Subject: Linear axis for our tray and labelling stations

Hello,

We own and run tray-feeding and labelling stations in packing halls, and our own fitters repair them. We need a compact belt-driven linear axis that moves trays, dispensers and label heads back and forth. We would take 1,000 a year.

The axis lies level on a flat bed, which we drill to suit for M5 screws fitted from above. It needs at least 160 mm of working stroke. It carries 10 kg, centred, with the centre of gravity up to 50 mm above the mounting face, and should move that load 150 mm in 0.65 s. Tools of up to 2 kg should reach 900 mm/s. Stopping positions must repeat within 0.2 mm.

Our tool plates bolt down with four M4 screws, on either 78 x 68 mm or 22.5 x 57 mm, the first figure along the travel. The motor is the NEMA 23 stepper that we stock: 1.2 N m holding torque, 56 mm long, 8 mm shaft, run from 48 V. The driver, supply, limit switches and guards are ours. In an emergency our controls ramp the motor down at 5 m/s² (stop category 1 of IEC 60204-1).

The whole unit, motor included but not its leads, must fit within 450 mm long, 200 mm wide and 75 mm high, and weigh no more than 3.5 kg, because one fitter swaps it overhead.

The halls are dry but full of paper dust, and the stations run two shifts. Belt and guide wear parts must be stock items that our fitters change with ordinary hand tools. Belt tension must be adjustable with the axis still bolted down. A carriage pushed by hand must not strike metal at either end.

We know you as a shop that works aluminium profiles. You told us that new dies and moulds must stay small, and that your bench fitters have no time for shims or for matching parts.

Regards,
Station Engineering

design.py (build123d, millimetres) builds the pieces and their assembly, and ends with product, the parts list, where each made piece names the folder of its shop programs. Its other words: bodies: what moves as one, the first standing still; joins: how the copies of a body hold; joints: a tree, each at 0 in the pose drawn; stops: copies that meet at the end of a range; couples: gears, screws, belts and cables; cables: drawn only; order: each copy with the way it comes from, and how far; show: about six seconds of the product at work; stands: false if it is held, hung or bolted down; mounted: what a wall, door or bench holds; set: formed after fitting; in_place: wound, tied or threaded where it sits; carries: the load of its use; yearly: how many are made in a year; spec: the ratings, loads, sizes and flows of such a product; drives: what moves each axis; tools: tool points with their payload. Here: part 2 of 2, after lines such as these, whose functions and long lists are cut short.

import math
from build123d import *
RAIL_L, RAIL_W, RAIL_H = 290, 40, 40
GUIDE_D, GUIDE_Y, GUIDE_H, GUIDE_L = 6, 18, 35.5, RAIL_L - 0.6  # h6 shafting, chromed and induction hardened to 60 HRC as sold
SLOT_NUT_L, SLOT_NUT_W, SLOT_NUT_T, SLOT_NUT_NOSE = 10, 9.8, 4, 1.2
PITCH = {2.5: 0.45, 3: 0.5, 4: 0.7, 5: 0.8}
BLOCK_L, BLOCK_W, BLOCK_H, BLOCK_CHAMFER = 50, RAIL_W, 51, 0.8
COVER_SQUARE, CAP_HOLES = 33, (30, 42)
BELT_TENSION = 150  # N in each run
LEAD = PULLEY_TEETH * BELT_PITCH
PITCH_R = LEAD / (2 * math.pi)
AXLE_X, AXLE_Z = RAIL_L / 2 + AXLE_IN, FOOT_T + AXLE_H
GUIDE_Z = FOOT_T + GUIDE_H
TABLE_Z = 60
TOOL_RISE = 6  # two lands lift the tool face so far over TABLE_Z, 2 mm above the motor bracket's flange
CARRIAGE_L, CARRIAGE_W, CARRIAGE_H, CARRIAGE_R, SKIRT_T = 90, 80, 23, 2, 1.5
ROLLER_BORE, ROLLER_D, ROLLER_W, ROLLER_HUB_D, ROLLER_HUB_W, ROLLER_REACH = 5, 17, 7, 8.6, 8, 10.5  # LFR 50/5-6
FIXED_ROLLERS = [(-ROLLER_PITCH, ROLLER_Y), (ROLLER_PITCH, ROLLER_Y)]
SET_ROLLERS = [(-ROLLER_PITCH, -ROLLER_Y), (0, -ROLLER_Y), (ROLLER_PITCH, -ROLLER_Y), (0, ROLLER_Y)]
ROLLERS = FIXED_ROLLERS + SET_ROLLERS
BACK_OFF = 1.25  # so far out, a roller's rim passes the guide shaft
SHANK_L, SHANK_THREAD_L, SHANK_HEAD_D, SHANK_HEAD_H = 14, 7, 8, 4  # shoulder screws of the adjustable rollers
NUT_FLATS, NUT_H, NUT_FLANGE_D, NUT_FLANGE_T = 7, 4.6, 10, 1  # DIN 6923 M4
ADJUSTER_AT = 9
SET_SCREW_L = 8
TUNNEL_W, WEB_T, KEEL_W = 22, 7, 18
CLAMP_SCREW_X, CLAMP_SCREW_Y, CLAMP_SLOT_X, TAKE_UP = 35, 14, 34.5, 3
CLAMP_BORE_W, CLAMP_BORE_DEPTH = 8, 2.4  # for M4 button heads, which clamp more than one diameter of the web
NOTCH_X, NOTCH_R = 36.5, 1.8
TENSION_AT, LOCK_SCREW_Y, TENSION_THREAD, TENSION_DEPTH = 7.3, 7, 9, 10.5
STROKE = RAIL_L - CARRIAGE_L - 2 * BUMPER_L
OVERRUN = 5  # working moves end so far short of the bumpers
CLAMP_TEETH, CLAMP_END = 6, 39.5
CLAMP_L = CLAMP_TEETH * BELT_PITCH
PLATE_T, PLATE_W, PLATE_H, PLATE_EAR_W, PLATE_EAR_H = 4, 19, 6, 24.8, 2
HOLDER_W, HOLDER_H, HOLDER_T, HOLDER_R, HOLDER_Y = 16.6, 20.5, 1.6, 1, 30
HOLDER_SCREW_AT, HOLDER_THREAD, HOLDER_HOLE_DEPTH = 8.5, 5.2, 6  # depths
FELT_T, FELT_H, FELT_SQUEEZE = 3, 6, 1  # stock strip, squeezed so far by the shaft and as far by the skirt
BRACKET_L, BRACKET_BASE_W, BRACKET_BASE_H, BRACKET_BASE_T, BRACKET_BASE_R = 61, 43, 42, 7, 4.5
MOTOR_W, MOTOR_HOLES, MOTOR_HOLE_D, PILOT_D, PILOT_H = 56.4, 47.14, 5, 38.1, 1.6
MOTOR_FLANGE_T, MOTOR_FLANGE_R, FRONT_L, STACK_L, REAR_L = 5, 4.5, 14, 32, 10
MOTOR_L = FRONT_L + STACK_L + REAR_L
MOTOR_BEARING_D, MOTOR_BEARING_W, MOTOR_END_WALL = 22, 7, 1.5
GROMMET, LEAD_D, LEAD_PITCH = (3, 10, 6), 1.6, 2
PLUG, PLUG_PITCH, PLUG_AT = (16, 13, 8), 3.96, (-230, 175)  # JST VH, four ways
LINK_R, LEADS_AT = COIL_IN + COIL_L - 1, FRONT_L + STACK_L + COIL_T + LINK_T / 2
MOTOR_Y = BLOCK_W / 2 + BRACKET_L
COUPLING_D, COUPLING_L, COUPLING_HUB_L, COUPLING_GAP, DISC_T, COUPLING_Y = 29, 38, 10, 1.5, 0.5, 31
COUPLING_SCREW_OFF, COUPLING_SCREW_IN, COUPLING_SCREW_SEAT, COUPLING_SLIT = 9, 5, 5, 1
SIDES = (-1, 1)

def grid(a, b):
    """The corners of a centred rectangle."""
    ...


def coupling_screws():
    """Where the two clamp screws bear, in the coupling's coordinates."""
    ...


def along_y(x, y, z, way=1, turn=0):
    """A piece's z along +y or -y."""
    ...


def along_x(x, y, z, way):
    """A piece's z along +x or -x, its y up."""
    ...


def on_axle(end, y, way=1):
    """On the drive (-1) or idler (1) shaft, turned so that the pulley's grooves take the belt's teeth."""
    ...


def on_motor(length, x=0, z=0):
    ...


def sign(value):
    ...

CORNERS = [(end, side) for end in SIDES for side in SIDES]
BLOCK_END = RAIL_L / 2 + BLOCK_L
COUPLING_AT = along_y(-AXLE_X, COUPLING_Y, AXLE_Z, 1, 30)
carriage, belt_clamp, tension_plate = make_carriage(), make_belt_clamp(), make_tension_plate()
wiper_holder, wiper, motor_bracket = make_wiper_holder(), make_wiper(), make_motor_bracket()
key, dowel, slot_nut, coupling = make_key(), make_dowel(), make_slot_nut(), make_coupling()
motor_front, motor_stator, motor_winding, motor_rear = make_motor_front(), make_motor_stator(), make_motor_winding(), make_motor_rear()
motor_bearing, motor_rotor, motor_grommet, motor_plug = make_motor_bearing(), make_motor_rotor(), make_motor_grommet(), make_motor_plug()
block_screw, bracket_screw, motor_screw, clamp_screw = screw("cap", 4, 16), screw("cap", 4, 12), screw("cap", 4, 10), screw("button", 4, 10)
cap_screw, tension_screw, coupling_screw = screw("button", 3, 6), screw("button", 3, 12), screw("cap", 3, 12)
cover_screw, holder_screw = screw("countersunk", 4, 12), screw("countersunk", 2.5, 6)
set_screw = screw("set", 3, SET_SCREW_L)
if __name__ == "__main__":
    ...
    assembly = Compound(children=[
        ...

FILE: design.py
        *[along_y(x, y + sign(y) * (ROLLER_BORE / 2 + SET_SCREW_L), TABLE_Z - ADJUSTER_AT, sign(y)) * set_screw for x, y in SET_ROLLERS],  # Pressure screw
        *[Location((e * (CLAMP_END - CLAMP_L / 2), 0, TABLE_Z - WEB_T), (0, 0, 90 - 90 * e)) * belt_clamp for e in SIDES],  # Belt clamp
        *[Location((e * CLAMP_SCREW_X, s * CLAMP_SCREW_Y, TABLE_Z - CLAMP_BORE_DEPTH)) * clamp_screw for e, s in CORNERS],  # Clamp screw
        *[along_x(e * CLAMP_END, 0, TABLE_Z - TENSION_AT, e) * tension_plate for e in SIDES],  # Tension plate
        *[along_x(e * (CLAMP_END + PLATE_T), 0, TABLE_Z - TENSION_AT, e) * tension_screw for e in SIDES],  # Tension screw
        *[along_x(e * (NOTCH_X + SET_SCREW_L), s * LOCK_SCREW_Y, TABLE_Z - TENSION_AT, e) * set_screw for e, s in CORNERS],  # Lock screw
        *[along_x(e * CARRIAGE_L / 2, s * HOLDER_Y, GUIDE_Z, e) * wiper_holder for e, s in CORNERS],  # Wiper holder
        *[along_x(e * (CARRIAGE_L - FELT_T) / 2, s * GUIDE_Y, GUIDE_Z, s) * wiper for e, s in CORNERS],  # Wiper
        *[along_x(e * (CARRIAGE_L / 2 + HOLDER_T), s * HOLDER_Y, TABLE_Z - HOLDER_SCREW_AT, e) * holder_screw for e, s in CORNERS],  # Holder screw
        Location((-AXLE_X, BLOCK_W / 2, AXLE_Z)) * motor_bracket,  # Motor bracket-1
        *[along_y(-AXLE_X + x, BLOCK_W / 2 + BRACKET_BASE_T, AXLE_Z + z) * bracket_screw for x, z in grid(COVER_SQUARE, COVER_SQUARE)],  # Bracket screw
        COUPLING_AT * coupling,  # Coupling-1
        *[COUPLING_AT * place * coupling_screw for place in coupling_screws()],  # Coupling screw
        on_motor(0) * motor_front,  # Motor front cap-1
        on_motor(FRONT_L) * motor_stator,  # Motor stator-1
        on_motor(FRONT_L) * motor_winding,  # Motor winding-1
        on_motor(FRONT_L + STACK_L) * motor_rear,  # Motor rear cap-1
        *[on_motor(at) * motor_bearing for at in (0, MOTOR_L - MOTOR_END_WALL - MOTOR_BEARING_W)],  # Motor bearing
        on_motor(0) * motor_rotor,  # Motor rotor-1
        on_motor(LEADS_AT, -MOTOR_W / 2) * motor_grommet,  # Motor grommet-1
        Location((*PLUG_AT, 0)) * motor_plug,  # Motor plug-1
        *[on_motor(MOTOR_FLANGE_T, x, z) * motor_screw for x, z in grid(MOTOR_HOLES, MOTOR_HOLES)],  # Motor screw
    ])


def copies(name, *numbers):
    return [f"{name}-{n}" for n in numbers]


def first(name, count):
    return copies(name, *range(1, count + 1))


def put(names, way, travel):
    return {"put": names, "from": way, "travel": travel}


def tapped(d, start, end):
    return {"male": False, "d": d, "pitch": PITCH[d], "from": list(start), "to": list(end)}


def made(folder, material, finish):
    return {"folder": folder, "material": material, "finish": finish}


def spindle(n, shaft):
    """What turns with the drive (1) or idler (2) shaft."""
    return [shaft, f"Key-{n}", f"Pulley-{n}", *copies("Pulley flange", 2 * n - 1, 2 * n), *copies("Bearing inner ring", 2 * n - 1, 2 * n)]


def bearing(n):
    return [f"Bearing inner ring-{n}", f"Bearing outer ring-{n}"]


def track_roller(n):
    return [f"Roller-{n}", f"Roller inner ring-{n}"]


def spindle_steps(n, shaft):
    """One bearing is pressed up to its shoulder; flanges and pulley slide up to that bearing."""
    key_way = Plane(on_axle(SIDES[n - 1], 0)).x_dir
    return [{"put": [shaft]}, put(bearing(2 * n), [0, 1, 0], 40), put([f"Pulley flange-{2 * n}"], [0, -1, 0], 40), put([f"Key-{n}"], list(key_way), 15),
            put([f"Pulley-{n}"], [0, -1, 0], 40), put([f"Pulley flange-{2 * n - 1}"], [0, -1, 0], 40)]


def axle_group(n, axle):
    """A roller is slipped onto its upright screw, and rides to its place on the head."""
    return {"group": f"axle {n}", "steps": [{"put": [axle]}, put(track_roller(n), [0, 0, 1], 25)]}


def set_axle_steps(k, side):
    """The screw rises through the slot's outer end and slides in until its roller meets the shaft; the nut is run down snug."""
    n = len(FIXED_ROLLERS) + k
    return [axle_group(n, f"Shoulder screw-{k}"), {"put": [f"@axle {n}"], "path": [[0, side * BACK_OFF, 0], [0, 0, -25], [0, side * 30, 0]]},
            put([f"Axle nut-{k}"], [0, 0, 1], 15)]


def motor_lead(k, colour):
    off = k - 1.5
    winding, grommet = ([-AXLE_X - r, MOTOR_Y + LEADS_AT, AXLE_Z + off * LEAD_PITCH] for r in (LINK_R, MOTOR_W / 2 + GROMMET[0]))
    end = [PLUG_AT[0] - off * PLUG_PITCH, PLUG_AT[1] - PLUG[1] / 2, PLUG[2] / 2]
    return {"d": LEAD_D, "finish": f"{colour} plastic", "through": [["frame", winding, [-1, 0, 0]], ["frame", grommet, [-1, 0, 0]], ["frame", end, [0, 1, 0]]]}


BLACK, CHAMPAGNE = "#26262b anodised aluminium", "#cbbfad anodised aluminium"
MOTOR = "NEMA 23 hybrid stepper motor 57 x 56, 1.8 deg, 3 A, 2 mH, 1.2 N m, for a 48 V driver"
TRACK_ROLLER = "track roller bearing LFR 50/5-6 2Z, 5 x 17 x 8"
HOLDING_TORQUE, RUNNING_TORQUE, MOTOR_RPM, PAYLOAD_KG = 1.2, 0.6, 600, 10
PEAK_THRUST, THRUST = (round(1000 * torque / PITCH_R, 1) for torque in (HOLDING_TORQUE, RUNNING_TORQUE))
MOTOR_PARTS = ["Motor front cap-1", "Motor stator-1", "Motor winding-1", "Motor rear cap-1", *first("Motor bearing", 2), "Motor rotor-1", "Motor grommet-1"]

product = {
    "name": "Belt-driven linear module",
    "yearly": 1000,
    "pieces": {
        "Rail": {**made("rail", "aluminium 6063-T6", CHAMPAGNE), "set": True},
        "Guide shaft": made("guide_shaft", "hardened shaft steel", "chrome"),
        "Foot": made("foot", "aluminium 6061-T6", BLACK),
        "End block": made("end_block", "aluminium 6063-T6", BLACK),
        "Side cover": made("side_cover", "aluminium A380", "black paint"),
        "End cap": made("end_cap", "aluminium A380", "black paint"),
        "Bumper": made("bumper", "TPU", "#7dbdf0 plastic"),
        "Pulley": made("pulley", "aluminium 6061-T6", "anodised aluminium"),
        "Pulley flange": made("pulley_flange", "free-cutting steel 11SMnPb30", "zinc steel"),
        "Drive shaft": made("drive_shaft", "stainless steel 303", "stainless steel"),
        "Idler shaft": made("idler_shaft", "stainless steel 303", "stainless steel"),
        "Carriage": made("carriage", "aluminium 6063-T6", BLACK),
        "Belt clamp": made("belt_clamp", "aluminium 6061-T6", BLACK),
        "Tension plate": made("tension_plate", "alloy steel 42CrMo4", "blackened steel"),
        "Wiper holder": made("wiper_holder", "acetal (POM)", "black plastic"),  # bears the felt's oil and the threadlocker
        "Wiper": made("wiper", "felt", "felt"),  # cut from stock strip with a knife, and soaked in oil
        "Motor bracket": made("motor_bracket", "aluminium 6063-T6", BLACK),
        "Belt": {"bought": "open-ended timing belt HTD 5M x 20, polyurethane with steel cords", "material": "TPU", "finish": "#2c2c30 rubber", "grams": 62},
        "Bearing inner ring": {"bought": "BEARING 6201"},  # ordered as 6201-2RS/C3
        "Bearing outer ring": {"bought": "BEARING 6201"},
        "Roller": {"bought": TRACK_ROLLER, "material": "bearing steel 100Cr6", "finish": "steel", "grams": 7},
        "Roller inner ring": {"bought": TRACK_ROLLER, "material": "bearing steel 100Cr6", "finish": "steel", "grams": 2},
        "Coupling": {"bought": "double-disc clamping coupling 29 x 38, bores 8 and 8, 2.5 N m", "material": "aluminium", "finish": "#8a5a28 anodised aluminium", "grams": 56,
                     "threads": [tapped(3, (p * Pos(0, 0, -COUPLING_SCREW_SEAT - COUPLING_SLIT / 2)).position, (p * Pos(0, 0, -COUPLING_D / 2)).position) for p in coupling_screws()]},
        "Motor front cap": {"bought": MOTOR, "material": "aluminium", "finish": "aluminium", "grams": 70},
        "Motor stator": {"bought": MOTOR, "material": "steel", "finish": "#333133 paint", "grams": 310},
        "Motor winding": {"bought": MOTOR, "material": "copper", "finish": "copper", "grams": 65},
        "Motor rear cap": {"bought": MOTOR, "material": "aluminium", "finish": "aluminium", "grams": 50},
        "Motor bearing": {"bought": MOTOR, "material": "steel", "finish": "steel", "grams": 12},
        "Motor rotor": {"bought": MOTOR, "material": "steel", "finish": "steel", "grams": 180},
        "Motor grommet": {"bought": MOTOR, "material": "rubber", "finish": "black rubber", "grams": 1},
        "Motor plug": {"bought": "keyed plug JST VHR-4N, 4 ways, 10 A", "material": "PA6", "finish": "white plastic", "grams": 2},
        "Key": {"bought": "parallel key DIN 6885 A 5 x 5 x 16", "material": "steel C45", "finish": "steel", "grams": 2.9},
        "Slot nut": {"bought": "T-slot nut, slot 6, M5", "material": "steel", "finish": "zinc steel", "grams": 2.8,
                     "threads": [tapped(5, (0, 0, -SLOT_NUT_NOSE), (0, 0, SLOT_NUT_T))]},
        "Dowel": {"bought": "ISO2338 3x8"},
        # All screws and nuts are set with medium threadlocker
        # On the axle nuts, pressure screws and tensioners it is wicked in after setting
        "Axle nut": {"bought": "flange nut DIN 6923, M4, plain face", "material": "stainless steel 304", "finish": "stainless steel", "grams": 1.4,
                     "threads": [tapped(4, (0, 0, 0), (0, 0, NUT_H))]},
        "Shoulder screw": {"bought": "socket shoulder screw, ground shank 5 x 14, thread M4 x 7, class 12.9, zinc flake to ISO 10683",
                           "material": "steel", "finish": "zinc flake steel", "grams": 4.3,
                           "threads": [{**tapped(4, (0, 0, -SHANK_L), (0, 0, -SHANK_L - SHANK_THREAD_L)), "male": True}]},
        "Axle screw": {"bought": "ISO7380 M5x20", "finish": "stainless steel"},
        "Foot screw": {"bought": "ISO7380 M5x10", "finish": "stainless steel"},
        "Block screw": {"bought": "ISO4762 M4x16", "finish": "blackened steel"},  # class 12.9
        "Long block screw": {"bought": "ISO4762 M4x55", "finish": "blackened steel"},  # class 12.9
        "Bracket screw": {"bought": "ISO4762 M4x12", "finish": "stainless steel"},
        "Motor screw": {"bought": "ISO4762 M4x10", "finish": "stainless steel"},
        "Clamp screw": {"bought": "ISO7380 M4x10", "finish": "stainless steel"},
        "Cap screw": {"bought": "ISO7380 M3x6", "finish": "stainless steel"},
        "Tension screw": {"bought": "ISO7380 M3x12", "finish": "stainless steel"},
        "Coupling screw": {"bought": "ISO4762 M3x12", "finish": "stainless steel"},
        "Cover screw": {"bought": "ISO10642 M4x12", "finish": "stainless steel"},
        "Holder screw": {"bought": "ISO10642 M2.5x6", "finish": "stainless steel"},
        "Pressure screw": {"bought": "ISO4026 M3x8"},
        "Lock screw": {"bought": "ISO4026 M3x8", "finish": "stainless steel"},
    },
    "bodies": {
        "frame": ["Rail-1", "Belt-1"],
        "carriage": ["Carriage-1", *first("Roller inner ring", 6), *first("Axle screw", 2), *first("Shoulder screw", 4), *first("Axle nut", 4),
                     *first("Pressure screw", 4), *first("Belt clamp", 2), *first("Clamp screw", 4), *first("Tension plate", 2),
                     *first("Tension screw", 2), *first("Lock screw", 4), *first("Wiper holder", 4), *first("Wiper", 4), *first("Holder screw", 4)],
        "drive spindle": [*spindle(1, "Drive shaft-1"), "Coupling-1", *first("Coupling screw", 2), "Motor rotor-1"],
        "idler spindle": spindle(2, "Idler shaft-1"),
        **{f"roller {n}": [f"Roller-{n}"] for n in range(1, 7)},
    },
    "joins": [
        *[[shaft, "Rail-1", "crimp"] for shaft in first("Guide shaft", 2)],  # rolled lips grip 210 degrees of each shaft
        *[[pin, "Rail-1", "press"] for pin in first("Dowel", 4)],
        *[[f"Bumper-{n}", f"End block-{(n + 1) // 2}", "press"] for n in range(1, 5)],  # held by the barbs
        *[[inner, "Drive shaft-1", "press"] for inner in copies("Bearing inner ring", 1, 2)],
        *[[inner, "Idler shaft-1", "press"] for inner in copies("Bearing inner ring", 3, 4)],
        # Retaining compound takes the backlash out of the keys and keeps the flanges on the pulleys
        *[[piece, "Drive shaft-1", "glue"] for piece in ["Pulley-1", *copies("Pulley flange", 1, 2)]],
        *[[piece, "Idler shaft-1", "glue"] for piece in ["Pulley-2", *copies("Pulley flange", 3, 4)]],
        ["Coupling-1", "Drive shaft-1", "clamp"],
        ["Coupling-1", "Motor rotor-1", "clamp"],
    ],
    "joints": [
        {"name": "travel", "type": "slide", "on": "frame", "moves": "carriage", "at": [0, 0, GUIDE_Z], "axis": [1, 0, 0], "range": [-STROKE / 2, STROKE / 2]},
        {"name": "drive pulley", "type": "hinge", "on": "frame", "moves": "drive spindle", "at": [-AXLE_X, 0, AXLE_Z], "axis": [0, 1, 0]},
        {"name": "idler pulley", "type": "hinge", "on": "frame", "moves": "idler spindle", "at": [AXLE_X, 0, AXLE_Z], "axis": [0, 1, 0]},
        *[{"name": f"roller {n}", "type": "hinge", "on": "carriage", "moves": f"roller {n}", "at": [x, y, GUIDE_Z], "axis": [0, 0, -sign(y)]} for n, (x, y) in enumerate(ROLLERS, 1)],
    ],
    "stops": [{"joint": "travel", "at": e * STROKE / 2, "between": ["Carriage-1", f"Bumper-{n}"]} for n, (e, s) in enumerate(CORNERS, 1)],
    "couples": [
        {"follows": "drive pulley", "drive": "travel", "ratio": 360 / LEAD, "between": ["Pulley-1", "Belt clamp-1"], "belt": "Belt-1"},
        {"follows": "idler pulley", "drive": "drive pulley", "ratio": 1, "between": ["Pulley-2", "Pulley-1"], "belt": "Belt-1"},
        # The rollers drive nothing: they only roll, pressed on by the four pressure screws
        *[{"follows": f"roller {n}", "drive": "travel", "ratio": math.degrees(1 / (ROLLER_REACH - GUIDE_D / 2)),
           "between": [f"Roller-{n}", f"Guide shaft-{1 + (y > 0)}"], "friction": True} for n, (x, y) in enumerate(ROLLERS, 1)],
    ],
    # Lying level, the payload and 0.6 kg of the axis's own take 41.8 N at 3 m/s2 on S-shaped ramps, with 10 N of drag.
    # On 48 V the motor keeps its full current to 600 rpm and pulls out at 0.9 N m, 63 N: 1.5 times the rated thrust.
    "drives": [{"joint": "travel", "by": ["Motor stator-1", "Motor rotor-1"], "rated": THRUST, "peak": PEAK_THRUST, "speed": MOTOR_RPM * LEAD / 60, "brake": False}],
    "tools": [{"on": "Carriage-1", "at": [0, 0, TABLE_Z + TOOL_RISE], "payload_kg": PAYLOAD_KG}],
    # Supply: 48 V DC, 3.2 A, from the user's cabinet, through its stop relay to a microstep driver set to 3 A a phase.
    # Stop button, category 1 of IEC 60204-1: the motor ramps down at 5 m/s2, harder than any move does, so within 0.18 s
    # and short of the move's own end. After 0.3 s the stop relay cuts the 48 V and shorts both phases.
    # Motor: phase A on the black and green leads, phase B on the red and blue (0.5 mm2), to the 10 A plug
    # The module has no brake, encoder, sensor, fan or board; limit switches and guards belong to the user's machine.
    # It is mounted level: a sloping or upright axis takes the motor with a power-off brake.
    "cables": [motor_lead(k, colour) for k, colour in enumerate(("black", "green", "red", "blue"))],
    "order": [
        {"put": ["Rail-1"]},
        put(first("Guide shaft", 2), [1, 0, 0], RAIL_L + 10),
        put(copies("Slot nut", 1, 2), [-1, 0, 0], 50),
        put(copies("Slot nut", 3, 4), [1, 0, 0], 50),
        put(first("Foot", 2), [0, 0, -1], 20),
        put(first("Foot screw", 4), [0, 0, -1], 20),
        *[step for n, e in enumerate(SIDES, 1) for step in (
            put(copies("Dowel", 2 * n - 1, 2 * n), [e, 0, 0], 15),
            put([f"End block-{n}"], [e, 0, 0], 20),
            put(copies("Block screw", 2 * n - 1, 2 * n) + copies("Long block screw", 2 * n - 1, 2 * n), [e, 0, 0], 70),
            put(copies("Bumper", 2 * n - 1, 2 * n), [-e, 0, 0], 15))],
        {"group": "drive spindle", "steps": spindle_steps(1, "Drive shaft-1")},
        {"group": "idler spindle", "steps": spindle_steps(2, "Idler shaft-1")},
        put(["@drive spindle"], [0, 1, 0], 60),
        put(["@idler spindle"], [0, 1, 0], 60),
        # Each second bearing enters by its own side's lead-in, pushed on both rings, with an anvil behind the shaft
        *[put(bearing(n), [0, -1, 0], 20) for n in (1, 3)],
        put(first("Side cover", 2), [0, -1, 0], 15),
        put(first("Cover screw", 8), [0, -1, 0], 20),
        put(["Side cover-3"], [0, 1, 0], 15),
        put(copies("Cover screw", 9, 10, 11, 12), [0, 1, 0], 20),
        # The clamps lie open in the rail's channel, and six teeth of each belt end are pressed into them from above
        put(first("Belt clamp", 2), [0, 0, 1], 20),
        {"put": ["Belt-1"], "in_place": "threaded"},
        {"group": "carriage", "steps": [
            {"put": ["Carriage-1"]},
            *[step for n in (1, 2) for step in (axle_group(n, f"Axle screw-{n}"), put([f"@axle {n}"], [0, 0, -1], 30))],
        ]},
        # The carriage comes down over the clamps, and moves across until its fixed rollers meet their shaft
        {"put": ["@carriage"], "path": [[0, BACK_OFF, 0], [0, 0, 40]]},
        put(first("Clamp screw", 4), [0, 0, 1], 20),
        *[step for n, (x, y) in enumerate(SET_ROLLERS, 1) for step in set_axle_steps(n, sign(y))],
        # On the rail, each pressure screw sets its roller, the outer ones first; its nut is then locked from above
        *[put([f"Pressure screw-{n}"], [0, sign(SET_ROLLERS[n - 1][1]), 0], 15) for n in (1, 3, 2, 4)],
        *[step for n, (e, s) in enumerate(CORNERS, 1) for step in (
            {"group": f"wiper {n}", "steps": [{"put": [f"Wiper holder-{n}"]}, put([f"Wiper-{n}"], [0, -s, 0], 25)]},
            {"put": [f"@wiper {n}"], "path": [[e * 15, 0, 0], [0, s * 30, 0]]},
            put([f"Holder screw-{n}"], [e, 0, 0], 15))],
        put(["Motor bracket-1"], [0, 1, 0], 30),
        put(first("Bracket screw", 4), [0, 1, 0], 75),
        # The tensioners' screws are driven through the open end blocks; the clamp screws are tightened after them
        *[step for n, e in enumerate(SIDES, 1) for step in (
            {"put": [f"Tension plate-{n}"], "path": [[e * 15, 0, 0], [0, 0, 20]]},
            put([f"Tension screw-{n}"], [e, 0, 0], BLOCK_END),
            put(copies("Lock screw", 2 * n - 1, 2 * n), [e, 0, 0], BLOCK_END))],
        *[step for n, e in enumerate(SIDES, 1) for step in (
            put([f"End cap-{n}"], [e, 0, 0], 15),
            put(copies("Cap screw", *range(4 * n - 3, 4 * n + 1)), [e, 0, 0], 15))],
        put(["Coupling-1"], [0, 1, 0], 60),
        put(MOTOR_PARTS, [0, 1, 0], 30),
        put(first("Motor screw", 4), [0, 1, 0], 70),
        # These screws come in the coupling; the shaft is turned to tighten each from above
        *[put([f"Coupling screw-{n}"], list(Plane(COUPLING_AT * place).z_dir), 40) for n, place in enumerate(coupling_screws(), 1)],
        put(["Motor plug-1"], [0, 1, 0], 20),  # it comes on the motor's leads
    ],
    "show": [
        {"move": {"travel": OVERRUN - STROKE / 2}, "seconds": 1},
        {"move": {"travel": STROKE / 2 - OVERRUN}, "seconds": 1.4},
        *[{"move": {"travel": station}, "seconds": 0.8} for station in (30, -30, -90)],
        {"move": {"travel": 0}, "seconds": 1.2},
    ],
    "carries": [{"on": ["Carriage-1"], "newtons": 10 * PAYLOAD_KG}],
    "stands": False,
    "mounted": first("Foot", 2),
    "spec": {
        "grams": 3000,
        "volts": 48,
        "loads": [{"on": "Carriage-1", "newtons": 10 * PAYLOAD_KG, "way": [0, 0, -1]}, {"joint": "drive pulley", "newton_metres": HOLDING_TORQUE},
                  {"on": "Belt clamp-2", "newtons": BELT_TENSION + PEAK_THRUST, "way": [1, 0, 0]},
                  {"on": "Pulley-2", "newtons": 2 * (BELT_TENSION + PEAK_THRUST), "way": [-1, 0, 0]}],
        "mates": [["Motor bracket-1", "NEMA 23"]],
    },
}
